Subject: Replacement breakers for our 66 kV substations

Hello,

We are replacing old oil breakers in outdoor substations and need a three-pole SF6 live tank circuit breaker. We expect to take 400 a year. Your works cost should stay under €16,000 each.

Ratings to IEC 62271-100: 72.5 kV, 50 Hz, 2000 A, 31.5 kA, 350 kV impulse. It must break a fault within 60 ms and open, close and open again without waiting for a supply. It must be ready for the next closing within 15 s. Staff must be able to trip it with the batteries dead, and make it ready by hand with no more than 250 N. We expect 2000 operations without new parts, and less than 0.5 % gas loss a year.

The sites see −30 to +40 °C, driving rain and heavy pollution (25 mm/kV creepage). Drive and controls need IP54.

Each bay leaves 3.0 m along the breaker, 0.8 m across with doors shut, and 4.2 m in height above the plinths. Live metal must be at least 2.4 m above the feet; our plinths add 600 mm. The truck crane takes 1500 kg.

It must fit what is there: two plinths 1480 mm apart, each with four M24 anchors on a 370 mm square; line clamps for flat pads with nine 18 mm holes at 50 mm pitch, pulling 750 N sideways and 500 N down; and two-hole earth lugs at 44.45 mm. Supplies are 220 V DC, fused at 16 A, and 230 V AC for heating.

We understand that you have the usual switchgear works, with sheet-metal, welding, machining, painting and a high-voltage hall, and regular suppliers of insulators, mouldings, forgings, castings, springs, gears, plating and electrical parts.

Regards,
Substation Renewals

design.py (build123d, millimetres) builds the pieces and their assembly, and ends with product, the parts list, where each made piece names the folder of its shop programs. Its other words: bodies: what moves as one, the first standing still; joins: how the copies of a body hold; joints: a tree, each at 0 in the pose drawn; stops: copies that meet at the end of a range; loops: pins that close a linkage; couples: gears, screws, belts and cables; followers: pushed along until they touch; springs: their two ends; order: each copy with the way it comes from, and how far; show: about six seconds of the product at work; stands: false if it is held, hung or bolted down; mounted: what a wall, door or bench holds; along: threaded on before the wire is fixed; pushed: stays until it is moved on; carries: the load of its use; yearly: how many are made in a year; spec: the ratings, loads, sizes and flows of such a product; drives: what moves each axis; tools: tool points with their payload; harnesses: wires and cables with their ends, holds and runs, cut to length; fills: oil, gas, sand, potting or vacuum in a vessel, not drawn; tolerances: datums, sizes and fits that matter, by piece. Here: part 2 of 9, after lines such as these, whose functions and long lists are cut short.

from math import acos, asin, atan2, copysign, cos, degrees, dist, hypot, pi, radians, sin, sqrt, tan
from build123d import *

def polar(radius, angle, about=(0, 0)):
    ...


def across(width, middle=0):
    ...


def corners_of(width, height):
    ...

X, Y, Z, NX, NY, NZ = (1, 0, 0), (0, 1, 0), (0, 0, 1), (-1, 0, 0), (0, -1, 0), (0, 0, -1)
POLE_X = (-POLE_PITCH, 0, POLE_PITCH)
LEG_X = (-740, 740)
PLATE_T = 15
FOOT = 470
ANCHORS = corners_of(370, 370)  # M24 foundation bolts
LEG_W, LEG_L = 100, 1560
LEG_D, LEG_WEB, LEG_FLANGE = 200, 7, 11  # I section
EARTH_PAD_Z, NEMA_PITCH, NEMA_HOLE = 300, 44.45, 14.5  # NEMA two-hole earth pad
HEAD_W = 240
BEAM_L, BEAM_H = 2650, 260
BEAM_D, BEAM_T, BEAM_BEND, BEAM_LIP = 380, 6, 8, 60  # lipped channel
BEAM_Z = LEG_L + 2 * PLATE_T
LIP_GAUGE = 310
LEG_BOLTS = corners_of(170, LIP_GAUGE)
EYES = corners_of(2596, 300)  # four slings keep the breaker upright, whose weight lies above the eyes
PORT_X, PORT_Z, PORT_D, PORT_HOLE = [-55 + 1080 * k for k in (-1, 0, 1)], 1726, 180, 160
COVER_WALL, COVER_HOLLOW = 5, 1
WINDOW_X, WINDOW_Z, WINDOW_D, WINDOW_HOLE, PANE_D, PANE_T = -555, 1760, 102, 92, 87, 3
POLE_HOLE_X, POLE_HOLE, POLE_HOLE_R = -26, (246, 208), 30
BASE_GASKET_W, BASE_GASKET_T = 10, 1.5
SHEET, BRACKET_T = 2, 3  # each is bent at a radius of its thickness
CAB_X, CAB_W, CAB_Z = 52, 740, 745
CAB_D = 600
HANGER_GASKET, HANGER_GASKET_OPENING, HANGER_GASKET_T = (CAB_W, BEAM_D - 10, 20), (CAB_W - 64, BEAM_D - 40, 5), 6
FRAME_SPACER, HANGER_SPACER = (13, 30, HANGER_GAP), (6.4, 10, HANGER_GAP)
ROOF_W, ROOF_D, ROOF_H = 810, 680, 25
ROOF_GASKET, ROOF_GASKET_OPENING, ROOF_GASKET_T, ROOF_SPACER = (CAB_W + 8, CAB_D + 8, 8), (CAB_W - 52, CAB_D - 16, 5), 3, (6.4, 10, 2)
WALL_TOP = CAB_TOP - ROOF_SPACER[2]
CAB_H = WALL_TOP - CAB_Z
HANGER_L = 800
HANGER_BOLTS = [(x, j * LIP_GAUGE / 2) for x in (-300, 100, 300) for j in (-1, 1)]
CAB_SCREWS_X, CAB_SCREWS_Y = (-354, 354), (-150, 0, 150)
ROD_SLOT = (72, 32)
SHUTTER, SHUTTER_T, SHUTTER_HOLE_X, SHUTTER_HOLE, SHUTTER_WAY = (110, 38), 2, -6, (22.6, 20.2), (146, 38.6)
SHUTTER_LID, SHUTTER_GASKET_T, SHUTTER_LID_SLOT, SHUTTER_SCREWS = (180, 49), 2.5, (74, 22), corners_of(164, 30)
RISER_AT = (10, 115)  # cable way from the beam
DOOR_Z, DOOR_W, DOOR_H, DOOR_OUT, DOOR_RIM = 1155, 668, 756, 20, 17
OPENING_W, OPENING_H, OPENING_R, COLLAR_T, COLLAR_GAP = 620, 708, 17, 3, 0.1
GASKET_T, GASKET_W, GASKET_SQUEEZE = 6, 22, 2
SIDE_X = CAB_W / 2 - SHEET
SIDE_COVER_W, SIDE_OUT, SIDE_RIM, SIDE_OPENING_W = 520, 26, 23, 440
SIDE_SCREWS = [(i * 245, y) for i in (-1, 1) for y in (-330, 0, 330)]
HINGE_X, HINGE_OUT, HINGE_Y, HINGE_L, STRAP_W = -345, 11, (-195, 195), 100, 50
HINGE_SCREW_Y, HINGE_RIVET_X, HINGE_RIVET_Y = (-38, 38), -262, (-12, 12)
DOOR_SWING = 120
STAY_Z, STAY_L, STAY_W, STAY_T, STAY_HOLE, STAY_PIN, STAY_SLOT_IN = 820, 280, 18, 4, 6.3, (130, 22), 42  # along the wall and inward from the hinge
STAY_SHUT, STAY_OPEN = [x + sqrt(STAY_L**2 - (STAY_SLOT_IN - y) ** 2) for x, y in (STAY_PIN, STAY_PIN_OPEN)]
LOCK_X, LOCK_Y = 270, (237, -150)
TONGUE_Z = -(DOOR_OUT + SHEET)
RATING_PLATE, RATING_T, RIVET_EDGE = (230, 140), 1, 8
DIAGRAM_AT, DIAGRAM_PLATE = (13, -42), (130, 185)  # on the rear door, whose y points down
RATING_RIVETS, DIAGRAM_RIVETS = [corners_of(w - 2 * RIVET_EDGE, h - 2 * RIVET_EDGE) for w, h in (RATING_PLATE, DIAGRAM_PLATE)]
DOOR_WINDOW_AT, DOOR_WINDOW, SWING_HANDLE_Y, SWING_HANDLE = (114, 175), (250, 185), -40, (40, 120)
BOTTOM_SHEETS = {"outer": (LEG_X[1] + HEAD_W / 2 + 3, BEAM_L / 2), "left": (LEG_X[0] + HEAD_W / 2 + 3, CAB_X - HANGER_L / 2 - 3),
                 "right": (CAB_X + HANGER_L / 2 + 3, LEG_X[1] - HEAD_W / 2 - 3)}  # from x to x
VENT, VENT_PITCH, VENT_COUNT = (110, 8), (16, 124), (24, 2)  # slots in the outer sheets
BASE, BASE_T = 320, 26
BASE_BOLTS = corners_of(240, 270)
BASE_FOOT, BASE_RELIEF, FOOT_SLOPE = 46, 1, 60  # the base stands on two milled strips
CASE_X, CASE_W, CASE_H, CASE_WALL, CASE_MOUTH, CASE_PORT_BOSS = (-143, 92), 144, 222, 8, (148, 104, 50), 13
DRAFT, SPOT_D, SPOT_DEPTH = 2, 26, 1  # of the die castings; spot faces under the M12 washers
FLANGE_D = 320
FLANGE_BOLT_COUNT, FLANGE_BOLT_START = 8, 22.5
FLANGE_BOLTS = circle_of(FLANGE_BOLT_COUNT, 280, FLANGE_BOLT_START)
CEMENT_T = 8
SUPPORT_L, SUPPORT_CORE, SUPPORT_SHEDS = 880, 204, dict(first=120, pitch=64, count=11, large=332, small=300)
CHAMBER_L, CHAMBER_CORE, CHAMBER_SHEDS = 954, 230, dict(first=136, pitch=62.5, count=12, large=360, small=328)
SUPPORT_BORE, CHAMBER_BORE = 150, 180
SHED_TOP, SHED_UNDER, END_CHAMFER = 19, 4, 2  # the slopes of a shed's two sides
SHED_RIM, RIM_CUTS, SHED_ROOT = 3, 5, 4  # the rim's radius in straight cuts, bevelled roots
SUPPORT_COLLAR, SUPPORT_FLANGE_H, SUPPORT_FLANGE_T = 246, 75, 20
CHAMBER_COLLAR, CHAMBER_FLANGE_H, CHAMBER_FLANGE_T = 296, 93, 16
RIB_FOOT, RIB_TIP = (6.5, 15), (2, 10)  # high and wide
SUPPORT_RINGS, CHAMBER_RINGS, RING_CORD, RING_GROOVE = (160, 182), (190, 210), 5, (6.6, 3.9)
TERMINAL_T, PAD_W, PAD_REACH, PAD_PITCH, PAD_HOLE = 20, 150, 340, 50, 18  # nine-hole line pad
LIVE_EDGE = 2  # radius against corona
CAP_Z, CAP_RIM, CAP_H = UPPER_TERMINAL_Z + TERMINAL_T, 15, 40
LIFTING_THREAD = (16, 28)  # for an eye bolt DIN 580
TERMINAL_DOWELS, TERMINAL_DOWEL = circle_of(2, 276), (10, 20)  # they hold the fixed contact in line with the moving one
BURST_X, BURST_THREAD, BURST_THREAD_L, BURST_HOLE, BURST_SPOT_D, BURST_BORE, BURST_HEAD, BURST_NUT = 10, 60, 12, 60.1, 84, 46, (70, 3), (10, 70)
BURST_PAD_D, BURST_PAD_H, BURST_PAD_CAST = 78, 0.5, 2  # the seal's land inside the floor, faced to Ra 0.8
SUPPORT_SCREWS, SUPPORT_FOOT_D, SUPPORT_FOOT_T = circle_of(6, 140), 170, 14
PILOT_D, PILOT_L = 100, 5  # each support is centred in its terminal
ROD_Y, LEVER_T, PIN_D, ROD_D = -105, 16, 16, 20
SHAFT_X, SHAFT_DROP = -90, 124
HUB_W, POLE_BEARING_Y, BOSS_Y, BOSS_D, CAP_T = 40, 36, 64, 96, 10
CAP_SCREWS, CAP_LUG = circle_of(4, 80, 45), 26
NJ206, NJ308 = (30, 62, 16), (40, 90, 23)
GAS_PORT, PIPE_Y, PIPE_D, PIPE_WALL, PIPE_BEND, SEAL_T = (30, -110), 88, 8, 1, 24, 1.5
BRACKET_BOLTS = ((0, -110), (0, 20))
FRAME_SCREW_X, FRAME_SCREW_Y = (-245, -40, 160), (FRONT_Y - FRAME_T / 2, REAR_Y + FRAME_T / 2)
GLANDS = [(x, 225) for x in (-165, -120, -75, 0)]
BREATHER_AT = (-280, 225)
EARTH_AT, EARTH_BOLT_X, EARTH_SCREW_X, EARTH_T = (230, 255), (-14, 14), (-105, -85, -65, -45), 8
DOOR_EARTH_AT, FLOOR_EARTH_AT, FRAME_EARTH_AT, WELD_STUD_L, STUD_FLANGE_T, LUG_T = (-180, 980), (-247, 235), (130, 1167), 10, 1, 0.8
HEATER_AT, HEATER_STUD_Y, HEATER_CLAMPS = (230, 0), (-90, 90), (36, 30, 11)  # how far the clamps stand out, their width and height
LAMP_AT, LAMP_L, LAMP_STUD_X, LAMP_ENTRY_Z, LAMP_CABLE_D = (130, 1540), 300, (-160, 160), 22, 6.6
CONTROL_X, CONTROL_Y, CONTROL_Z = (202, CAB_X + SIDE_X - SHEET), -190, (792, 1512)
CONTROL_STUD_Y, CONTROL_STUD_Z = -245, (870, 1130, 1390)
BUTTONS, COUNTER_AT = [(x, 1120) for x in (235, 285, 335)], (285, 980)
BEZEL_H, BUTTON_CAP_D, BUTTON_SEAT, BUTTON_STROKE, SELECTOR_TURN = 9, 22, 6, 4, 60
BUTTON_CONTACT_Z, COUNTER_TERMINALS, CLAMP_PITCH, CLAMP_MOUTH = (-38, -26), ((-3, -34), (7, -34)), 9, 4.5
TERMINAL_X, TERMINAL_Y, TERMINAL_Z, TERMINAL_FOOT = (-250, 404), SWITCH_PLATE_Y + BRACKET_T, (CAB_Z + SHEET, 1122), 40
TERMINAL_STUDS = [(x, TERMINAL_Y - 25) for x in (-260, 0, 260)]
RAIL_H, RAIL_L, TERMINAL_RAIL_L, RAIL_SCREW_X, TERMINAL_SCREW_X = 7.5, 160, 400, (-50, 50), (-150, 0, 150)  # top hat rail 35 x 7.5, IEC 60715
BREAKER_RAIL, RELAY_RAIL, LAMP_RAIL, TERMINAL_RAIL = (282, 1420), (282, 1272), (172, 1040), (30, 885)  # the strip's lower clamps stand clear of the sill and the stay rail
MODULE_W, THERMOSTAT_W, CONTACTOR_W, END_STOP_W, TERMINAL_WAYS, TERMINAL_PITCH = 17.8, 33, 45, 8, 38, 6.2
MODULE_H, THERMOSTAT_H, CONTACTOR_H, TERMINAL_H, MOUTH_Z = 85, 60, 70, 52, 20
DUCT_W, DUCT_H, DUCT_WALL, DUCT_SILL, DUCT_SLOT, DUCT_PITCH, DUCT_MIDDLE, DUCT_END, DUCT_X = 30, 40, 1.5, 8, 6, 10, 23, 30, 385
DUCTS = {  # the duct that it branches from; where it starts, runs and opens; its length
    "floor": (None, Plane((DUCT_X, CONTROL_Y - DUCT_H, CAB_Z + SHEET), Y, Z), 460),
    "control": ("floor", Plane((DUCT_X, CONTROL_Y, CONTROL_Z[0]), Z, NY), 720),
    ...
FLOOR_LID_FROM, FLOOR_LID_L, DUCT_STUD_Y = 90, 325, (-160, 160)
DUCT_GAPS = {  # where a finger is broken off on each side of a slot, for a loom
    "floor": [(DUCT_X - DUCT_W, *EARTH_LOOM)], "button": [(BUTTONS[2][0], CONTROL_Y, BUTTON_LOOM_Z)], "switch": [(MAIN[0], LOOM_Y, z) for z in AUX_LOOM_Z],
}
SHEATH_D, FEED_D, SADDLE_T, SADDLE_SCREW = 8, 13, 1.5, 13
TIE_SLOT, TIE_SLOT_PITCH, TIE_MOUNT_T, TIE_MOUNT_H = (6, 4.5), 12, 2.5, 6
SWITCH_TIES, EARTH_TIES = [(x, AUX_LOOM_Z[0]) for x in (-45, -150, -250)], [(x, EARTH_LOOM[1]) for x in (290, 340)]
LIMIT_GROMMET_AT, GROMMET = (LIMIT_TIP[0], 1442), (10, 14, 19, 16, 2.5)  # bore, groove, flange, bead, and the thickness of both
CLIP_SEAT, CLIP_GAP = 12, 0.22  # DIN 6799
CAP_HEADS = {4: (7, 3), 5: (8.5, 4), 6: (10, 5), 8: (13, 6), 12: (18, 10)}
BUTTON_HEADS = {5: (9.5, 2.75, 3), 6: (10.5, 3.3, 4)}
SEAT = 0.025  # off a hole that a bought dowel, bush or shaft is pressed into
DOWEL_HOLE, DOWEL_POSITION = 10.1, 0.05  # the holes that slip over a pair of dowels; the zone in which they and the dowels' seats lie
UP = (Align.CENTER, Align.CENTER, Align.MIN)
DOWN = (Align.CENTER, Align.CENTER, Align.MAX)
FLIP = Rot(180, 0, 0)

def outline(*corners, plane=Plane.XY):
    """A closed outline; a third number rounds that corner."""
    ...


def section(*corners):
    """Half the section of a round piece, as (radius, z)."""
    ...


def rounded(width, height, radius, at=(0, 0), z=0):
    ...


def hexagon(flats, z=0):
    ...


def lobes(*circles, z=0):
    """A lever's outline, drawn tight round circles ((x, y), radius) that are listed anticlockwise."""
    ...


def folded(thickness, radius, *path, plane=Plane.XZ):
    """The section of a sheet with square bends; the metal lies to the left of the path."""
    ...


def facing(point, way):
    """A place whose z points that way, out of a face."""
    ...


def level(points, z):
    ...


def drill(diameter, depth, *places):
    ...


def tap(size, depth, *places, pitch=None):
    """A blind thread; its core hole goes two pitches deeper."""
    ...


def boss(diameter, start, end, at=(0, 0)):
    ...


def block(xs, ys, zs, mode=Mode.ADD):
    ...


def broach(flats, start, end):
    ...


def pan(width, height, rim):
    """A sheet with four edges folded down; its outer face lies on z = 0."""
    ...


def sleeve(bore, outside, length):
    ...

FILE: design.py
def make_cap_screw(size, length):
    head, key = CAP_HEADS[size]
    with BuildPart() as part:
        boss(head, 0, size)
        boss(size, -length, 0)
        broach(key, 0.45 * size, size)
    return part.part


def make_button_screw(size, length):
    head, height, key = BUTTON_HEADS[size]
    with BuildPart() as part:
        revolve(section((0, -length), (size / 2, -length), (size / 2, 0), (head / 2, 0), (head / 2, height, height - 0.5), (0, height)))
        broach(key, 1, height)
    return part.part


def make_countersunk_screw(size, length):
    head = 1.12 * size
    with BuildPart() as part:
        revolve(section((0, -length), (size / 2, -length), (size / 2, size / 2 - head), (head, 0), (0, 0)))
        broach(5, -4, 0)
    return part.part


def make_shoulder_screw(shoulder):
    with BuildPart() as part:
        boss(4, -7, 0)
        boss(5, 0, shoulder)
        boss(9, shoulder, shoulder + 4)
        broach(2.5, shoulder + 1.5, shoulder + 4)
    return part.part


def make_set_screw(size, length):
    with BuildPart() as part:
        boss(size, -length, 0)
        broach(size / 2, -3, 0)
    return part.part


def make_threaded_stud(size, length):
    with BuildPart() as part:
        boss(size, -length, 0)
    return part.part


def make_dowel(diameter, length):
    with BuildPart() as part:
        boss(diameter, 0, length)
        chamfer(part.edges().filter_by(GeomType.CIRCLE), 0.6)
    return part.part


def make_rivet(size, grip):
    head, height = 0.875 * size, 0.6 * size
    with BuildPart() as part:
        revolve(section((0, -grip - height), (head, -grip - height, height), (head, -grip), (size / 2, -grip), (size / 2, 0), (head, 0), (head, height, height), (0, height)))
    return part.part


def make_clip():
    with BuildPart() as part:
        boss(23, 0, 1.3)
        Hole(CLIP_SEAT / 2)
        block((0, 12), across(10.2), (0, 1.3), Mode.SUBTRACT)
    return part.part


def make_o_ring(bore, cord):
    with BuildPart() as part:
        Torus((bore + cord) / 2, cord / 2)
    return part.part


def make_inner_ring(bore, outside, width):
    return sleeve(bore, bore + 0.32 * (outside - bore), width)


def make_outer_ring(bore, outside, width):
    return sleeve(bore + 0.32 * (outside - bore) + 0.1, outside, width)


def make_eye_bolt():
    with BuildPart() as part:
        revolve(section((0, -27), (8, -27), (8, 0), (17.5, 0), (17.5, 4), (9, 11), (0, 11)))
        with Locations(Plane.XZ * Pos(0, 32)):
            Torus(24.5, 7)
    return part.part


def make_weld_stud():
    with BuildPart() as part:
        boss(14, -STUD_FLANGE_T, 0)
        boss(6, 0, WELD_STUD_L)
    return part.part


def make_saddle():
    """It holds a pipe or cable that lies along x on the face z = 0."""
    r, outer = SHEATH_D / 2, SHEATH_D / 2 + SADDLE_T
    with BuildPart() as part:
        extrude(outline((-r, 1), (-r, 2 * r, r), (r, 2 * r, r), (r, 0), (SADDLE_SCREW + 6, 0), (SADDLE_SCREW + 6, SADDLE_T), (outer, SADDLE_T), (outer, r + outer, outer),
                        (-outer, r + outer, outer), (-outer, 1), plane=Plane.YZ), 6, both=True)
        drill(5.3, SADDLE_T, (0, SADDLE_SCREW, SADDLE_T))
    return part.part


def make_tie_mount():
    """A cable tie through its tunnel holds a loom that lies along x on its bridge."""
    with BuildPart() as part:
        extrude(outline((-6, -6, 2), (6, -6, 2), (6, SADDLE_SCREW + 6, 5), (-6, SADDLE_SCREW + 6, 5)), TIE_MOUNT_T)
        block(across(12), across(8), (0, TIE_MOUNT_H))
        block(across(5.2), across(8), (TIE_MOUNT_T, TIE_MOUNT_H - 1.5), Mode.SUBTRACT)
        drill(5.3, TIE_MOUNT_T, (0, SADDLE_SCREW, TIE_MOUNT_T))
    return part.part


def make_grommet():
    """Its tapered bead springs in behind the plate."""
    bore, seat, flange, bead, lip = GROMMET
    with BuildPart() as part:
        revolve(section((bore / 2, -lip), (seat / 2 - 0.5, -lip), (bead / 2, -0.5), (bead / 2, 0), (seat / 2, 0), (seat / 2, BRACKET_T), (flange / 2, BRACKET_T),
                        (flange / 2, BRACKET_T + lip, 1.5), (bore / 2, BRACKET_T + lip, 1)))
    return part.part


def make_gland(size, length, bore):
    with BuildPart() as part:
        extrude(hexagon(size + 4), 5)
        boss(size, -length, 8)
        extrude(hexagon(size + 4, 8), 12)
        revolve(section((0, 20), (size / 2 + 1, 20), (size / 2 + 1, 26, 5), (0, 26)))
        Hole(bore / 2)
    return part.part


# ======== Frame


def make_foot_plate():
    with BuildPart() as part:
        extrude(rounded(FOOT, FOOT, 5), PLATE_T)
        drill(28, PLATE_T, *level(ANCHORS, PLATE_T))
    return part.part


def make_leg():
    with BuildPart() as part:
        with BuildSketch():
            Rectangle(LEG_WEB, LEG_D)
            with GridLocations(0, LEG_D - LEG_FLANGE, 1, 2):
                Rectangle(LEG_W, LEG_FLANGE)
        extrude(amount=LEG_L)
        drill(NEMA_HOLE, LEG_WEB, *[facing((LEG_WEB / 2, 0, z), (1, 0, 0)) for z in across(NEMA_PITCH, EARTH_PAD_Z)])
    return part.part


def make_head_plate():
    with BuildPart() as part:
        extrude(rounded(HEAD_W, BEAM_D, 5), PLATE_T)
        drill(16, PLATE_T, *level(LEG_BOLTS, PLATE_T))
    return part.part


def bottom_screws(span):
    return corners_of(span[1] - span[0] - 60, LIP_GAUGE)


BOTTOM_SPANS = [tuple(-x for x in BOTTOM_SHEETS["outer"][::-1]), *BOTTOM_SHEETS.values()]
BOTTOM_SCREWS = [(sum(span) / 2 + x, y) for span in BOTTOM_SPANS for x, y in bottom_screws(span)]


def make_beam():
    side, lip = BEAM_D / 2, BEAM_D / 2 - BEAM_LIP
    with BuildPart() as part:
        extrude(folded(BEAM_T, BEAM_BEND, (lip, 0), (side, 0), (side, BEAM_H), (-side, BEAM_H), (-side, 0), (-lip, 0), plane=Plane.YZ), BEAM_L / 2, both=True)
        for x in POLE_X:
            extrude(rounded(*POLE_HOLE, POLE_HOLE_R, (x + POLE_HOLE_X, 0), BEAM_H), -BEAM_T, mode=Mode.SUBTRACT)
        drill(18, BEAM_T, *[(pole + x, y, BEAM_H) for pole in POLE_X for x, y in BASE_BOLTS], *level(EYES, BEAM_H))
        drill(9, BEAM_T, *[(WINDOW_X + x, y, BEAM_H) for x, y in BRACKET_BOLTS])
        drill(PORT_HOLE, BEAM_D, *[facing((x, -side, PORT_Z - BEAM_Z), (0, -1, 0)) for x in PORT_X])
        drill(WINDOW_HOLE, BEAM_D, facing((WINDOW_X, -side, WINDOW_Z - BEAM_Z), (0, -1, 0)))
        drill(18, BEAM_T, *[(leg + x, y, BEAM_T) for leg in LEG_X for x, y in LEG_BOLTS])
        drill(13.5, BEAM_T, *[(CAB_X + x, y, BEAM_T) for x, y in HANGER_BOLTS])
        drill(6, BEAM_T, *level(BOTTOM_SCREWS, BEAM_T))
    return part.part


def make_beam_end():
    """The cut corners drain the zinc and vent the beam."""
    w, h, cut = BEAM_D / 2 - BEAM_T, BEAM_H / 2 - BEAM_T, 10
    with BuildPart() as part:
        extrude(outline((w, h - cut), (w - cut, h), (cut - w, h), (-w, h - cut), (-w, cut - h), (cut - w, -h), (w - cut, -h), (w, cut - h)), BEAM_T)
    return part.part


def bottom_sheet(span):
    with BuildPart() as part:
        extrude(rounded(span[1] - span[0], BEAM_D - 2 * (BEAM_T + BEAM_BEND), 3), SHEET)
        drill(6.6, SHEET, *level(bottom_screws(span), SHEET))
    return part.part


def make_outer_bottom_sheet():
    """Its slots, 415 cm2, let the gas of a burst disc out downward, beyond the leg and away from the doors."""
    with BuildPart() as part:
        add(bottom_sheet(BOTTOM_SHEETS["outer"]))
        with BuildSketch():
            with GridLocations(*VENT_PITCH, *VENT_COUNT):
                SlotOverall(*VENT, rotation=90)
        extrude(amount=SHEET, mode=Mode.SUBTRACT)
    return part.part


def make_left_bottom_sheet():
    return bottom_sheet(BOTTOM_SHEETS["left"])


def make_right_bottom_sheet():
    return bottom_sheet(BOTTOM_SHEETS["right"])


def make_access_cover():
    """A rubber lid with a raised rim; its bead springs in behind the beam's wall."""
    rim, neck = PORT_D / 2, PORT_HOLE / 2
    with BuildPart() as part:
        revolve(section((0, COVER_HOLLOW), (neck - COVER_WALL, COVER_HOLLOW), (neck - COVER_WALL, -BEAM_T - 6), (neck - 1, -BEAM_T - 6), (neck + 1.5, -BEAM_T - 1),
                        (neck + 1.5, -BEAM_T), (neck, -BEAM_T), (neck, 0), (rim, 0), (rim, 7, 4), (rim - 9, 7), (rim - 12, 5), (0, 5)))
    return part.part


def make_window_ring():
    rim, neck, pane = WINDOW_D / 2, WINDOW_HOLE / 2, PANE_D / 2
    with BuildPart() as part:
        revolve(section((pane - 0.5, 2.5), (pane - 1.5, 1.5), (pane - 1.5, 0), (pane, 0), (pane, -PANE_T), (pane - 1.5, -PANE_T), (pane - 1.5, -BEAM_T - 5), (neck - 1, -BEAM_T - 5),
                        (neck + 1.5, -BEAM_T - 1), (neck + 1.5, -BEAM_T), (neck, -BEAM_T), (neck, 0), (rim, 0), (rim, 2.5, 2)))
    return part.part


def make_window_pane():
    with BuildPart() as part:
        boss(PANE_D, 0, PANE_T)
    return part.part


FRAME_SCREWS = [(x, y) for y in FRAME_SCREW_Y for x in FRAME_SCREW_X]
CAB_SCREWS = [(x, y) for x in CAB_SCREWS_X for y in CAB_SCREWS_Y]


def roof_openings(z, depth):
    """The ways for the drive rod and the frame's screws, alike in roof and hanger plate."""
    extrude(rounded(*ROD_SLOT, 5, (0, ROD_Y), z), -depth, mode=Mode.SUBTRACT)
    drill(13.5, depth, *[(x - CAB_X, y, z) for x, y in FRAME_SCREWS])


def make_hanger_plate():
    """The screws in its tapped holes are set with thread sealant; those of the frame have sealing washers."""
    with BuildPart() as part:
        extrude(rounded(HANGER_L, BEAM_D, 5), PLATE_T)
        roof_openings(PLATE_T, PLATE_T)
        drill(12, PLATE_T, *level(HANGER_BOLTS, PLATE_T))
        drill(6, PLATE_T, *level(CAB_SCREWS, PLATE_T))
        drill(5, PLATE_T, *[(x, ROD_Y + y, PLATE_T) for x, y in SHUTTER_SCREWS])
        drill(20, PLATE_T, (*RISER_AT, PLATE_T))
    return part.part


def frame_gasket(opening, radius, width, thickness):
    with BuildPart() as part:
        for grow, mode in ((width, Mode.ADD), (0, Mode.SUBTRACT)):
            extrude(rounded(*[size + 2 * grow for size in opening], radius + grow), thickness, mode=mode)
    return part.part


def make_base_gasket():
    """The pole's base squeezes it by a third; it keeps the rain on the beam out of the pole's hole."""
    return frame_gasket(POLE_HOLE, POLE_HOLE_R, BASE_GASKET_W, BASE_GASKET_T)


def make_roof_gasket():
    """It is stuck under the roof; the four walls squeeze it down to the spacers round their screws."""
    with BuildPart() as part:
        extrude(rounded(*ROOF_GASKET), ROOF_GASKET_T)
        extrude(rounded(*ROOF_GASKET_OPENING), ROOF_GASKET_T, mode=Mode.SUBTRACT)
        drill(ROOF_SPACER[1], ROOF_GASKET_T, *level(CAB_SCREWS, ROOF_GASKET_T))
    return part.part


def make_hanger_gasket():
    """It runs round every opening in the roof; the screws of frame and cabinet squeeze it by a third, down to their spacers."""
    with BuildPart() as part:
        extrude(rounded(*HANGER_GASKET), HANGER_GASKET_T)
        extrude(rounded(*HANGER_GASKET_OPENING), HANGER_GASKET_T, mode=Mode.SUBTRACT)
        drill(HANGER_SPACER[1], HANGER_GASKET_T, *level(CAB_SCREWS, HANGER_GASKET_T))
    return part.part


def make_rod_shutter():
    """It fits round the drive rod and closes the hanger plate's slot, sliding along as the rod sways."""
    with BuildPart() as part:
        with BuildSketch():
            RectangleRounded(*SHUTTER, 3)
            with Locations((SHUTTER_HOLE_X, 0)):
                SlotOverall(*SHUTTER_HOLE, mode=Mode.SUBTRACT)
        extrude(amount=SHUTTER_T)
    return part.part


def shutter_frame(opening, thickness):
    with BuildPart() as part:
        extrude(rounded(*SHUTTER_LID, 5), thickness)
        extrude(rounded(*opening, 3), thickness, mode=Mode.SUBTRACT)
        drill(5.5, thickness, *level(SHUTTER_SCREWS, thickness))
    return part.part


def make_shutter_gasket():
    return shutter_frame(SHUTTER_WAY, SHUTTER_GASKET_T)


def make_shutter_lid():
    return shutter_frame(SHUTTER_LID_SLOT, BRACKET_T)


# ======== Cabinet; each panel has its outer face on z = 0, its origin in the middle of its opening

PANEL_SPAN = (CAB_Z - DOOR_Z, WALL_TOP - DOOR_Z)
HINGE_SCREWS = [(HINGE_X, y + step) for y in HINGE_Y for step in HINGE_SCREW_Y]
HINGE_RIVETS = [(HINGE_RIVET_X, y + step) for y in HINGE_Y for step in HINGE_RIVET_Y]


def make_roof():
    with BuildPart() as part:
        pan(ROOF_W, ROOF_D, ROOF_H)
        roof_openings(0, SHEET)
        drill(6.6, SHEET, *CAB_SCREWS)
        drill(24, SHEET, RISER_AT)
    return part.part


def make_front_wall():
    with BuildPart() as part:
        extrude(folded(SHEET, SHEET, (CAB_W / 2, -30), (CAB_W / 2, 0), (-CAB_W / 2, 0), (-CAB_W / 2, -30), plane=Plane.XZ.offset(-PANEL_SPAN[1])), CAB_H)
        extrude(rounded(OPENING_W, OPENING_H, OPENING_R), -SHEET, mode=Mode.SUBTRACT)
        drill(5.5, SHEET, *HINGE_SCREWS)
    return part.part


def make_rear_wall():
    with BuildPart() as part:
        add(make_front_wall())
        mirror(about=Plane.YZ, mode=Mode.REPLACE)
    return part.part


def side_wall(studs):
    bottom, top = PANEL_SPAN
    with BuildPart() as part:
        extrude(folded(SHEET, SHEET, (top, -25), (top, 0), (bottom, 0), plane=Plane.YZ), CAB_D / 2 - 2 * SHEET, both=True)
        extrude(rounded(SIDE_OPENING_W, OPENING_H, OPENING_R), -SHEET, mode=Mode.SUBTRACT)
        drill(8.7, SHEET, *SIDE_SCREWS)
        drill(6.6, SHEET, *[facing((y, top, CAB_SCREWS_X[1] - SIDE_X), (0, 1, 0)) for y in CAB_SCREWS_Y])
        for z in studs:
            drill(6, SHEET, (CONTROL_STUD_Y, z - DOOR_Z))
    return part.part


def make_left_wall():
    return side_wall(())


def make_right_wall():
    return side_wall(CONTROL_STUD_Z)


HEATER_STUDS = [(HEATER_AT[0], HEATER_AT[1] + y) for y in HEATER_STUD_Y]
DUCT_STUDS = [(DUCT_X - CAB_X, y) for y in DUCT_STUD_Y]
FLOOR_STUDS = TERMINAL_STUDS + HEATER_STUDS + DUCT_STUDS


def make_floor():
    with BuildPart() as part:
        pan(2 * (SIDE_X - SHEET), CAB_D - 2 * SHEET, 20)
        mirror(about=Plane.XY, mode=Mode.REPLACE)
        drill(25.3, SHEET, *level([*GLANDS, BREATHER_AT], SHEET))  # gland holes M25
        drill(6, SHEET, *level(FLOOR_STUDS, SHEET))
        drill(11, SHEET, *[(EARTH_AT[0] + x, EARTH_AT[1], SHEET) for x in EARTH_BOLT_X])
    return part.part


def collar_height(standing_out):
    return standing_out - SHEET - GASKET_T + GASKET_SQUEEZE


def collar(width, standing_out):
    """A flat bar bent round an opening: it sheds rain, and its edge presses into the gasket. Its ends are welded at the bottom."""
    height = collar_height(standing_out)
    with BuildPart() as part:
        extrude(rounded(width + 2 * COLLAR_T, OPENING_H + 2 * COLLAR_T, OPENING_R + COLLAR_T), height)
        extrude(rounded(width, OPENING_H, OPENING_R), height, mode=Mode.SUBTRACT)
        block(across(COLLAR_GAP), (-OPENING_H, 0), (0, height), Mode.SUBTRACT)
    return part.part


def make_door_collar():
    return collar(OPENING_W, DOOR_OUT)


def make_side_collar():
    return collar(SIDE_OPENING_W, SIDE_OUT)


def gasket(width):
    with BuildPart() as part:
        for grow, mode in ((COLLAR_T + GASKET_W, Mode.ADD), (COLLAR_T - GASKET_W, Mode.SUBTRACT)):
            extrude(rounded(width + grow, OPENING_H + grow, OPENING_R + grow / 2), GASKET_T, mode=mode)
    return part.part


def make_door_gasket():
    return gasket(OPENING_W)


def make_side_gasket():
    return gasket(SIDE_OPENING_W)


def door_pan(locks, rivets):
    pan(DOOR_W, DOOR_H, DOOR_RIM)
    for y in HINGE_Y:
        block((-DOOR_W / 2, 2.5 * SHEET - DOOR_W / 2), across(STRAP_W + 2, y), (-DOOR_RIM, 0), Mode.SUBTRACT)
    drill(5.1, SHEET, *HINGE_RIVETS)
    drill(3.1, SHEET, *rivets)
    drill(22.5, SHEET, *[(LOCK_X, y) for y in locks])


def make_front_door():
    with BuildPart() as part:
        door_pan(LOCK_Y, RATING_RIVETS)
    return part.part


def make_rear_door():
    with BuildPart() as part:
        door_pan([SWING_HANDLE_Y], [Vector(DIAGRAM_AT) + at for at in DIAGRAM_RIVETS])
        extrude(rounded(*DOOR_WINDOW, 40, DOOR_WINDOW_AT), -SHEET, mode=Mode.SUBTRACT)
    return part.part


def door_window(grow, z):
    return rounded(DOOR_WINDOW[0] + 2 * grow, DOOR_WINDOW[1] + 2 * grow, 40 + grow, z=z)


def make_door_window_seal():
    with BuildPart() as part:
        extrude(door_window(6, 0), 3)
        extrude(door_window(0, 0), -SHEET)
        extrude(door_window(1.5, -SHEET), -4)
        extrude(door_window(-5, 3), -7 - SHEET, mode=Mode.SUBTRACT)
        extrude(door_window(-3.5, 0), -PANE_T, mode=Mode.SUBTRACT)
    return part.part


def make_door_pane():
    with BuildPart() as part:
        extrude(door_window(-3.5, 0), PANE_T)
    return part.part


def make_side_cover():
    with BuildPart() as part:
        pan(SIDE_COVER_W, DOOR_H, SIDE_RIM)
        drill(6.6, SHEET, *SIDE_SCREWS)
    return part.part


def riveted_plate(size, rivets):
    with BuildPart() as part:
        extrude(rounded(*size, 3), RATING_T)
        drill(3.1, RATING_T, *level(rivets, RATING_T))
    return part.part


def make_rating_plate():
    return riveted_plate(RATING_PLATE, RATING_RIVETS)


def make_diagram_plate():
    return riveted_plate(DIAGRAM_PLATE, DIAGRAM_RIVETS)


def make_door_stay():
    """It holds the open door against the wind, by the friction of its two sprung pivots."""
    with BuildPart() as part:
        extrude(lobes(((0, 0), STAY_W / 2), ((STAY_L, 0), STAY_W / 2)), STAY_T)
        drill(6, STAY_T, (0, 0, STAY_T), (STAY_L, 0, STAY_T))
    return part.part


def make_stay_rail():
    """An angle on the sill, in whose slot the stay's inner end slides."""
    wall, travel = HINGE_OUT + SHEET - STAY_SLOT_IN, round(STAY_SHUT - STAY_OPEN)
    with BuildPart() as part:
        extrude(folded(BRACKET_T, BRACKET_T, (14, 0), (wall, 0), (wall, -42), plane=Plane.YZ), travel / 2 + 20, both=True)
        with BuildSketch():
            SlotCenterToCenter(travel + 2, STAY_HOLE)
        extrude(amount=-BRACKET_T, mode=Mode.SUBTRACT)
    return part.part


def make_stay_bracket():
    door = HINGE_OUT + SHEET - DOOR_OUT - STAY_PIN[1]
    with BuildPart() as part:
        extrude(folded(BRACKET_T, BRACKET_T, (door, 30), (door, -BRACKET_T), (10, -BRACKET_T), plane=Plane.YZ), 15, both=True)
        drill(STAY_HOLE, BRACKET_T, (0, 0))
    return part.part


def make_hinge_base():
    """The pin lies along z and the door opens toward -y; the spine stops the strap."""
    stop = polar(7, 270 - DOOR_SWING)
    with BuildPart() as part:
        boss(14, -HINGE_L / 2, HINGE_L / 2)
        extrude(outline((7, 0), (7, HINGE_OUT), (-13, HINGE_OUT), (-13, 0), polar(7, -DOOR_SWING, stop), stop, (0, 0)), HINGE_L / 2, both=True)
        Cylinder(7.2, STRAP_W + 0.4, mode=Mode.SUBTRACT)
        boss(8, -HINGE_L / 2 - 3, HINGE_L / 2 + 3)
        drill(5, 10, *[facing((0, HINGE_OUT, z), (0, 1, 0)) for z in HINGE_SCREW_Y])
    return part.part


def make_hinge_strap():
    reach = HINGE_RIVET_X - HINGE_X
    with BuildPart() as part:
        Cylinder(7, STRAP_W)
        block((0, reach + 12), (-7, -5), across(STRAP_W))
        Hole(4.05)
        drill(5.1, 2, *[facing((reach, -5, z), (0, 1, 0)) for z in HINGE_RIVET_Y])
    return part.part


def lock_body(escutcheon):
    with BuildPart() as part:
        extrude(escutcheon, 6)
        fillet(part.edges().group_by(Axis.Z)[-1], 2)
        boss(22, TONGUE_Z + 4, 0)
        Hole(6.05)
    return part.part


def make_lock_body():
    return lock_body(lobes(((0, 24), 9), ((0, 0), 15), ((0, -24), 9), ((0, 0), 15)))


def make_swing_handle_body():
    width, length = SWING_HANDLE
    return lock_body(lobes(((0, 0), width / 2), ((0, width - length), width / 2)))


def lock_handle(out, thickness, tip):
    """The lever stands so far out from the door; a square on the spindle turns the tongue."""
    with BuildPart() as part:
        extrude(lobes(((0, 0), 11), ((0, -76), tip), z=out), thickness)
        fillet(part.edges().group_by(Axis.Z)[-1], 3)
        boss(20, 6.05, out)
        boss(12, TONGUE_Z, 6.05)
        boss(17, TONGUE_Z, TONGUE_Z + 3.95)
        block(across(8), across(8), (TONGUE_Z - 3.8, TONGUE_Z))
        block(across(1.5), across(8), (out + thickness - 4, out + thickness), Mode.SUBTRACT)
        drill(5, 12, Pos(0, 0, TONGUE_Z - 4) * FLIP)
    return part.part


def make_lock_handle():
    return lock_handle(24, 10, 6)


def make_swing_handle():
    return lock_handle(7, 8, 10)


def make_lock_tongue():
    """Its ramps draw the door onto the gasket."""
    with BuildPart() as part:
        extrude(outline((-10, -10, 9), (50, -10, 5), (50, 10, 5), (-10, 10, 9)), 4)
        for side in (-1, 1):
            extrude(outline((side * 2, 4), (side * 10, 4), (side * 10, 0.8), plane=Plane.YZ.offset(20)), 30, mode=Mode.SUBTRACT)
        block(across(8.1), across(8.1), (0, 4), Mode.SUBTRACT)
    return part.part

def make_breather():
    with BuildPart() as part:
        extrude(hexagon(30), 5)
        boss(25, -10, 0)
        boss(29, 5, 18)
        drill(16, 24, Pos(0, 0, -10) * FLIP)
        drill(4, 30, facing((15, 0, 10), (1, 0, 0)))
    return part.part


# ======== Controls


def duct_screws(name):
    length = DUCTS[name][2]
    return [DUCTS[name][1].location * Pos(x, 0, DUCT_WALL) for x in (DUCT_END, *[10 + 20 * (length // 40)] * (length > 500), length - DUCT_END)]


def screws_of(*ducts):
    """Where the screws of these ducts stand, as (x, z)."""
    return [(screw.position.X, screw.position.Z) for name in ducts for screw in duct_screws(name)]


def rail_screws(rail, steps=RAIL_SCREW_X):
    return [(rail[0] + x, rail[1]) for x in steps]


def tie_bridges(places):
    """Two slots at each place, with a bridge between them for the tie of a loom that runs along x."""
    for x, y in places:
        for side in across(TIE_SLOT_PITCH, y):
            extrude(rounded(*TIE_SLOT, 1, (x, side)), BRACKET_T, mode=Mode.SUBTRACT)


def make_control_plate():
    (left, right), (bottom, top), reach = CONTROL_X, CONTROL_Z, CONTROL_Y - CONTROL_STUD_Y
    with BuildPart() as part:
        extrude(folded(BRACKET_T, BRACKET_T, (left, -BRACKET_T), (right, -BRACKET_T), (right, reach + 15), plane=Plane.XZ.offset(-top)), top - bottom)
        drill(5, BRACKET_T, *rail_screws(BREAKER_RAIL), *rail_screws(RELAY_RAIL), *screws_of("control", "upper", "middle", "lower", "button"))
        drill(22.5, BRACKET_T, *BUTTONS)  # 22 mm devices, IEC 60947-5-1
        block(across(45.3, COUNTER_AT[0]), across(45.3, COUNTER_AT[1]), (-BRACKET_T, 0), Mode.SUBTRACT)  # cut-out for a 48 mm meter, IEC 61554
        drill(6.6, BRACKET_T, *[facing((right, z, reach), X) for z in CONTROL_STUD_Z])
    return part.part


def make_terminal_plate():
    """It also keeps hands from the springs; the floor duct passes under its corner."""
    (left, right), (bottom, top) = TERMINAL_X, TERMINAL_Z
    with BuildPart() as part:
        extrude(folded(BRACKET_T, BRACKET_T, (bottom, TERMINAL_FOOT), (bottom, 0), (top, 0), plane=Plane.YZ.offset(left)), right - left)
        block((DUCT_X - DUCT_W / 2 - 5, right), (bottom, CONTROL_Z[0]), (0, TERMINAL_FOOT), Mode.SUBTRACT)
        drill(5, BRACKET_T, *level([*rail_screws(LAMP_RAIL), *rail_screws(TERMINAL_RAIL, TERMINAL_SCREW_X), *screws_of("corner", "terminal"), screws_of("switch")[0]], BRACKET_T))
        drill(6.6, BRACKET_T, *[facing((CAB_X + x, bottom, TERMINAL_Y - y), NY) for x, y in TERMINAL_STUDS])
        tie_bridges(EARTH_TIES)
    return part.part


def make_rail(length):
    with BuildPart() as part:
        extrude(folded(1, 0.5, (-17.5, RAIL_H - 1), (-13.5, RAIL_H - 1), (-13.5, 0), (13.5, 0), (13.5, RAIL_H - 1), (17.5, RAIL_H - 1), plane=Plane.YZ), length / 2, both=True)
        with BuildSketch():
            with GridLocations(25, 0, 2 * ((length - 20) // 50) + 1, 1):
                SlotOverall(15, 5.3)
        extrude(amount=1, mode=Mode.SUBTRACT)
    return part.part


def make_duct(name):
    """It runs along x. The lid snaps over its two ribs; its fingers are broken off where another duct or a loom joins it."""
    plane, length = DUCTS[name][1:]
    side, inner = DUCT_W / 2, DUCT_W / 2 - DUCT_WALL
    half = [(side, 0), (side, DUCT_H - 2), (side + 0.6, DUCT_H - 2), (side, DUCT_H), (inner, DUCT_H), (inner, DUCT_WALL)]
    branches = [plane.to_local_coords(other.origin) for parent, other, _ in DUCTS.values() if parent == name and other.z_dir == plane.z_dir]
    with BuildPart() as part:
        extrude(outline(*half, *[(-y, z) for y, z in half[::-1]], plane=Plane.YZ), length)
        with Locations((length / 2, 0, DUCT_SILL)), GridLocations(DUCT_PITCH, 0, length // DUCT_PITCH, 1):
            Box(DUCT_SLOT, 2 * DUCT_W, DUCT_H, align=UP, mode=Mode.SUBTRACT)
        with Locations((length / 2, 0)), GridLocations(20, 0, length // 20, 1):
            Box(10, 6.4, DUCT_WALL, align=UP, mode=Mode.SUBTRACT)
        for at in branches:
            block(across(4 * DUCT_PITCH + DUCT_SLOT, nearest_slot(at.X)), (0, at.Y), (DUCT_SILL, DUCT_H), Mode.SUBTRACT)
        for at in [plane.to_local_coords(Vector(place)) for place in DUCT_GAPS.get(name, ())]:
            block(across(2 * DUCT_PITCH + DUCT_SLOT, nearest_slot(at.X)), (0, at.Y), (DUCT_SILL, DUCT_H), Mode.SUBTRACT)
    return part.part


def nearest_slot(x):
    return (x // DUCT_PITCH + 0.5) * DUCT_PITCH


def make_duct_lid(length):
    side = DUCT_W / 2 + 0.6
    half = [(side, 0), (side, -2), (side - 0.5, -2), (side, -4), (side + 1, -4), (side + 1, DUCT_WALL)]
    with BuildPart() as part:
        extrude(outline(*half, *[(-y, z) for y, z in half[::-1]], plane=Plane.YZ), length)
    return part.part


def ways_of(width, count):
    return [width * ((k + 0.5) / count - 0.5) for k in range(count)]


def rail_case(width, height, shoulder, nose, depth, ways):
    """A case with a foot for the 35 mm rail, whose lips end at z = 0, and a row of screw terminals above and below."""
    half = [(17.65, 0), (17.65, -1.2), (16.5, -1.2), (17.65, -4), (height / 2, -4), (height / 2, shoulder), (nose / 2, shoulder), (nose / 2, depth)]
    extrude(outline(*half, *[(-y, z) for y, z in half[::-1]], plane=Plane.YZ), width / 2, both=True)
    if ways:
        size = min(6, round(0.6 * width / ways))
        drill(size, 4, *[(x, y, shoulder) for x in ways_of(width, ways) for y in across((height + nose) / 2)])
        with Locations(*[(x, y, MOUTH_Z) for x in ways_of(width, ways) for y in across(height)]):
            Box(size, 8, size, mode=Mode.SUBTRACT)


def make_miniature_breaker():
    with BuildPart() as part:
        rail_case(2 * MODULE_W, MODULE_H, 44, 45, 66, 2)
        block(across(30), (2, 10), (66, 74))
    return part.part


def make_signal_lamp():
    with BuildPart() as part:
        rail_case(MODULE_W, MODULE_H, 44, 45, 62, 2)
        block(across(13), across(24), (62, 66))
    return part.part


def make_time_relay():
    """It picks up the anti-pumping relay once a closing order has stood for 0.3 s, so that a closing that fails puts only 110 J into its resistor."""
    with BuildPart() as part:
        rail_case(2 * MODULE_W, MODULE_H, 44, 45, 62, 4)
    return part.part


def make_coil_resistor():
    """Each release returns through one of its own."""
    with BuildPart() as part:
        rail_case(MODULE_W, MODULE_H, 44, 45, 62, 2)
    return part.part


def make_service_socket():
    with BuildPart() as part:
        rail_case(CONTACTOR_W, MODULE_H, 44, 45, 62, 3)
        drill(39, 17.5, (0, 0, 62))  # CEE 7/3
        drill(5.5, 20, *[(x, 0, 44.5) for x in across(19)])
    return part.part


def make_thermostat():
    with BuildPart() as part:
        rail_case(THERMOSTAT_W, THERMOSTAT_H, 30, 36, 40, 2)
        boss(18, 40, 44)
    return part.part


def make_contactor():
    with BuildPart() as part:
        rail_case(CONTACTOR_W, CONTACTOR_H, 58, 36, 73, 5)
        block(across(14), across(8), (73, 75))
    return part.part


def make_terminal_block():
    with BuildPart() as part:
        rail_case(TERMINAL_PITCH, TERMINAL_H, 36, 14, 41, 1)
        block(across(3), across(2), (29, 41), Mode.SUBTRACT)
    return part.part


def make_terminal_bridge(ways):
    with BuildPart() as part:
        block(across(ways * TERMINAL_PITCH - 1), across(4), (41, 46))
        with Locations((0, 0, 41)), GridLocations(TERMINAL_PITCH, 0, ways, 1):
            Box(3, 2, 11, align=DOWN)
    return part.part


def make_end_stop():
    with BuildPart() as part:
        rail_case(END_STOP_W, 48, 18, 24, 30, 0)
    return part.part


def make_cabinet_lamp():
    with BuildPart() as part:
        extrude(outline((-16, 0), (16, 0), (16, 32, 14), (-16, 32, 14), plane=Plane.YZ), LAMP_L / 2, both=True)
        block(across(LAMP_L + 40), across(24), (0, 2))
        drill(6.6, 2, *[(x, 0, 2) for x in LAMP_STUD_X])
        drill(LAMP_CABLE_D, 12, facing((LAMP_L / 2, 0, LAMP_ENTRY_Z), X))
    return part.part


def make_button_body(contacts):
    """The two screw terminals of each contact open downward."""
    with BuildPart() as part:
        boss(22, -45, 0)
        boss(29, 0, BEZEL_H)
        drill(BUTTON_CAP_D + 0.4, BEZEL_H - BUTTON_SEAT + BUTTON_STROKE, up(BEZEL_H))
        drill(CLAMP_MOUTH, 7, *[facing((x, -11, z), NY) for x in across(CLAMP_PITCH) for z in BUTTON_CONTACT_Z[:contacts]])
    return part.part


def make_button():
    with BuildPart() as part:
        boss(BUTTON_CAP_D, BUTTON_SEAT, BEZEL_H + BUTTON_STROKE)
        chamfer(part.edges().sort_by(Axis.Z)[-1], 0.6)
    return part.part


def make_selector_knob():
    with BuildPart() as part:
        boss(BUTTON_CAP_D, BUTTON_SEAT - BUTTON_STROKE, 12)
        extrude(Plane.XY.offset(BEZEL_H + 1) * rounded(7, 26, 2), 16)
    return part.part


def make_counter():
    with BuildPart() as part:
        block(across(48), across(48), (0, 6))
        block(across(45), across(45), (-50, 0))
        block(across(32), across(10, 6), (5, 6), Mode.SUBTRACT)
        extrude(outline((-23.2, -BRACKET_T), (-22.4, -12), (22.4, -12), (23.2, -BRACKET_T), plane=Plane.XZ), 6, both=True)
        drill(CLAMP_MOUTH, 6, *[facing((45 / 2, y, z), X) for y, z in COUNTER_TERMINALS])
    return part.part


def make_heater():
    """Its three spring clamps lie under the fins, toward the floor duct."""
    out, width, height = HEATER_CLAMPS
    with BuildPart() as part:
        block(across(50), across(200), (0, 2))
        block(across(16), across(150), (2, 60))
        for z in range(20, 60, 9):
            block(across(60), across(150), (z, z + 3))
        drill(6.6, 2, *[(0, y, 2) for y in HEATER_STUD_Y])
        block((0, out), across(width + 4), (2, height + 6))
        drill(CLAMP_MOUTH, 6, *[facing((out, y, height), X) for y in ways_of(width, 3)])
    return part.part


def make_earth_bar():
    with BuildPart() as part:
        extrude(rounded(150, 30, 2, (-45, 0)), EARTH_T)
        drill(11, EARTH_T, *[(x, 0, EARTH_T) for x in EARTH_BOLT_X])
        drill(6, EARTH_T, *[(x, 0, EARTH_T) for x in EARTH_SCREW_X])
    return part.part


def make_earth_clamp():
    with BuildPart() as part:
        extrude(rounded(60, 40, 2), EARTH_T)
        drill(11, EARTH_T, *[(x, 0, EARTH_T) for x in EARTH_BOLT_X])  # two M10 at 28 for the station's earth strap
    return part.part


# ======== Pole housings


def porcelain(length, core, bore, first, pitch, count, large, small):
    """A hollow insulator with large and small sheds in turn; its end faces are ground."""
    r, slope, cut = core / 2, (SHED_TOP + SHED_UNDER) / 2, (180 + SHED_UNDER - SHED_TOP) / RIM_CUTS
    wall = [(r - END_CHAMFER, 0), (r, END_CHAMFER)]
    for k in range(2 * count - 1):
        tip = (small if k % 2 else large) / 2
        centre = (tip - SHED_RIM, first + k * pitch / 2 + (large / 2 - tip) * tan(radians(slope)))
        rim = [polar(SHED_RIM, n * cut - 90 - SHED_UNDER, centre) for n in range(RIM_CUTS + 1)]
        below, above = [(r, z + (out - r) * tan(radians(angle))) for (out, z), angle in ((rim[0], SHED_UNDER), (rim[-1], SHED_TOP))]
        wall += [polar(SHED_ROOT, -90, below), polar(SHED_ROOT, -SHED_UNDER, below), *rim, polar(SHED_ROOT, -SHED_TOP, above), polar(SHED_ROOT, 90, above)]
    with BuildPart() as part:
        revolve(section((bore / 2, 0), *wall, (r, length - END_CHAMFER), (r - END_CHAMFER, length), (bore / 2, length)))
    return part.part


def make_support_porcelain():
    return porcelain(SUPPORT_L, SUPPORT_CORE, SUPPORT_BORE, **SUPPORT_SHEDS)


def make_chamber_porcelain():
    return porcelain(CHAMBER_L, CHAMBER_CORE, CHAMBER_BORE, **CHAMBER_SHEDS)


def grooved_bore(core, height):
    """A flange's bore, with two grooves that key the cement"""
    r = core / 2 + CEMENT_T
    return [(r, 0), *[p for z in (16, height - 30) for p in ((r, z), (r + 3, z + 3), (r + 3, z + 11), (r, z + 14))], (r, height)]


def cement(core, height):
    with BuildPart() as part:
        revolve(section((core / 2, 0), *grooved_bore(core, height), (core / 2, height)))
    return part.part


def make_support_cement():
    return cement(SUPPORT_CORE, SUPPORT_FLANGE_H)


def make_chamber_cement():
    return cement(CHAMBER_CORE, CHAMBER_FLANGE_H)


def cast_rim(thickness, radius=FLANGE_D / 2):
    """A flange's drafted rim, from its back to its face."""
    return (radius - 2.7, thickness), (radius - 0.7, thickness - 2), (radius, 0)


def flange_holes(thickness):
    drill(SPOT_D, SPOT_DEPTH, *level(FLANGE_BOLTS, thickness + SPOT_DEPTH))
    drill(13.5, thickness, *level(FLANGE_BOLTS, thickness))


def support_flange_casting():
    r, back = SUPPORT_COLLAR / 2, SUPPORT_FLANGE_T + SPOT_DEPTH
    with BuildPart() as part:
        revolve(section(*grooved_bore(SUPPORT_CORE, SUPPORT_FLANGE_H), (r - 1.5, SUPPORT_FLANGE_H, 4), (r + 0.5, back, 3), *cast_rim(back)))
    return part.part


def make_support_flange():
    with BuildPart() as part:
        add(support_flange_casting())
        flange_holes(SUPPORT_FLANGE_T)
    return part.part


def rib_section(wall, z, height, width):
    """A rib on a round wall of that radius, into which its flanks are blended."""
    half = [(wall - 3, width / 2 + 4), (wall - 0.6, width / 2 + 4), (wall - 0.3, width / 2, 3), (wall + height, width / 2 - 3, 2)]
    return outline(*half, *[(x, -y, *radius) for x, y, *radius in half[::-1]], plane=Plane.XY.offset(z))


def chamber_flange_casting():
    """A rib backs each tapped hole."""
    r = CHAMBER_COLLAR / 2
    with BuildPart() as rib:
        loft([rib_section(r + 1.5, CHAMBER_FLANGE_T, *RIB_FOOT), rib_section(r - 0.75, CHAMBER_FLANGE_H - 8, *RIB_TIP)], ruled=True)
    with BuildPart() as part:
        revolve(section(*grooved_bore(CHAMBER_CORE, CHAMBER_FLANGE_H), (r - 1, CHAMBER_FLANGE_H, 6), (r + 1.5, CHAMBER_FLANGE_T, 3), *cast_rim(CHAMBER_FLANGE_T)))
        with PolarLocations(0, FLANGE_BOLT_COUNT, FLANGE_BOLT_START):
            add(rib.part)
    return part.part


def make_chamber_flange():
    """A jig holds both flanges in line by their dowel holes while the cement sets."""
    with BuildPart() as part:
        add(chamber_flange_casting())
        tap(12, 28, *under(FLANGE_BOLTS, 0))
        drill(TERMINAL_DOWEL[0] - SEAT, TERMINAL_DOWEL[1] / 2 + 2, *under(TERMINAL_DOWELS, 0))
    return part.part


def ring_groove(bore, z):
    width, depth = RING_GROOVE
    revolve(section((bore / 2, z), (bore / 2 + width, z), (bore / 2 + width, z + depth), (bore / 2, z + depth)), mode=Mode.SUBTRACT)


def terminal(rings_below, rings_above, screw_hole):
    """The plate between two flanges, with its line pad toward -y."""
    half = [(125, -95), (PAD_W / 2, PAD_W - PAD_REACH, 40), (PAD_W / 2, -PAD_REACH, 8)]
    with BuildPart() as part:
        with BuildSketch() as plate:
            Circle(FLANGE_D / 2)
            add(outline(*half, *[(-x, *rest) for x, *rest in half[::-1]]))
            fillet([v for v in plate.vertices() if v.Y < -1 and hypot(v.X, v.Y) < FLANGE_D / 2 + 1], 40)
        extrude(amount=TERMINAL_T)
        fillet(part.edges().filter_by(Plane.XY), LIVE_EDGE)
        with Locations((0, PAD_W / 2 - PAD_REACH)), GridLocations(PAD_PITCH, PAD_PITCH, 3, 3):
            Hole(PAD_HOLE / 2)
        Hole(PILOT_D / 2)
        drill(13.5, TERMINAL_T, *level(FLANGE_BOLTS, TERMINAL_T))
        drill(DOWEL_HOLE, TERMINAL_T, *level(TERMINAL_DOWELS, TERMINAL_T))
        drill(screw_hole, TERMINAL_T, *level(SUPPORT_SCREWS, TERMINAL_T))
        for rings, z in ((rings_below, 0), (rings_above, TERMINAL_T - RING_GROOVE[1])):
            for bore in rings:
                ring_groove(bore, z)
    return part.part


def make_lower_terminal():
    return terminal(SUPPORT_RINGS, CHAMBER_RINGS, 8)


def make_upper_terminal():
    return terminal(CHAMBER_RINGS, CHAMBER_RINGS, 9)


def top_cap_casting():
    r, back = FLANGE_D / 2 - 2, CAP_RIM + SPOT_DEPTH
    with BuildPart() as part:
        revolve(section((0, 0), (23, 0), (27, 23.5, 4), (82, 14, 4), (88, 0), (r, 0), (r - 0.6, back, 3), (102, back, 8), (88, 24, 8), (22, 34, 3), (19, CAP_H), (0, CAP_H)))
    return part.part


def make_top_cap():
    """With its plug out, the blind M16 takes the eye bolt that lifts the pole."""
    with BuildPart() as part:
        add(top_cap_casting())
        flange_holes(CAP_RIM)
        tap(*LIFTING_THREAD, (0, 0, CAP_H))
    return part.part


CASE_SHAFT = Plane.XZ * Pos(SHAFT_X, -SHAFT_DROP)
CASE_SEATS = [facing((SHAFT_X, side * BOSS_Y, -SHAFT_DROP), (0, side, 0)) for side in (-1, 1)]
BURST_SEAT, BURST_GRIP = Pos(BURST_X, 0, SPOT_DEPTH - CASE_H) * FLIP, CASE_WALL - SPOT_DEPTH + BURST_PAD_H
CASE_PORT = facing((GAS_PORT[0], BOSS_Y, GAS_PORT[1]), (0, 1, 0))


def tub(inset):
    with BuildSketch(Plane.XY.offset(BASE_RELIEF)) as rim:
        with Locations((sum(CASE_X) / 2, 0)):
            Rectangle(CASE_X[1] - CASE_X[0] - 2 * inset, CASE_W - 2 * inset)
    extrude(rim.sketch, inset - CASE_H - BASE_RELIEF, taper=DRAFT)


def bearing_boss():
    """A hub round the cored seat, a pad behind the spot face and a lug for each screw."""
    cored, hub, pad, depth = NJ206[1] / 2 - 2.5, NJ206[1] / 2 + CASE_WALL, BOSS_D / 2 + 6, BOSS_Y - POLE_BEARING_Y + 1
    with BuildPart() as part:
        revolve(section((cored, 0), (cored, -depth), (hub, -depth), (hub, -CASE_WALL, 3), (pad, -CASE_WALL), (pad + CASE_WALL, 0)))
        for at in CAP_SCREWS:
            boss(16, 0, -CAP_LUG, at)
    return part.part


def crank_room():
    """What the sand core leaves open; the bosses of bearings, gas port, bursting disc and two flange bolts stand into it."""
    with BuildPart() as part:
        tub(CASE_WALL)
        fillet(part.edges(), CASE_WALL)
        drill(38, CASE_PORT_BOSS, CASE_PORT)
        fillet(part.edges(Select.NEW), 2)
        with Locations(*CASE_SEATS):
            add(bearing_boss(), mode=Mode.SUBTRACT)
        drill(32, 14, *level([at for at in FLANGE_BOLTS if at[0] < SHAFT_X], BASE_RELIEF))
        extrude(rounded(*CASE_MOUTH), BASE_T)
        with Locations((BURST_X, 0, CASE_WALL - CASE_H)):
            Cone(BURST_PAD_D / 2, BURST_PAD_D / 2 - BURST_PAD_CAST, BURST_PAD_CAST, align=UP, mode=Mode.SUBTRACT)
    return part.part


def crank_housing_casting():
    """Drafted from the top face down."""
    with BuildPart() as part:
        tub(0)
        fillet(part.edges().filter_by_position(Axis.Z, -CASE_H - 1, 0), 2 * CASE_WALL)
        extrude(rounded(BASE, BASE, 12, z=BASE_T), BASE_RELIEF - BASE_T, taper=DRAFT)
        underside = part.faces().filter_by(Plane.XY).sort_by(Axis.Z)[1]
        fillet(underside.inner_wires()[0].edges(), 5)
        for y in across(BASE - BASE_FOOT - 2):
            extrude(rounded(BASE - 4, BASE_FOOT - 2, 10, (0, y), BASE_RELIEF), -BASE_RELIEF, taper=FOOT_SLOPE)
        add(crank_room(), mode=Mode.SUBTRACT)
    return part.part
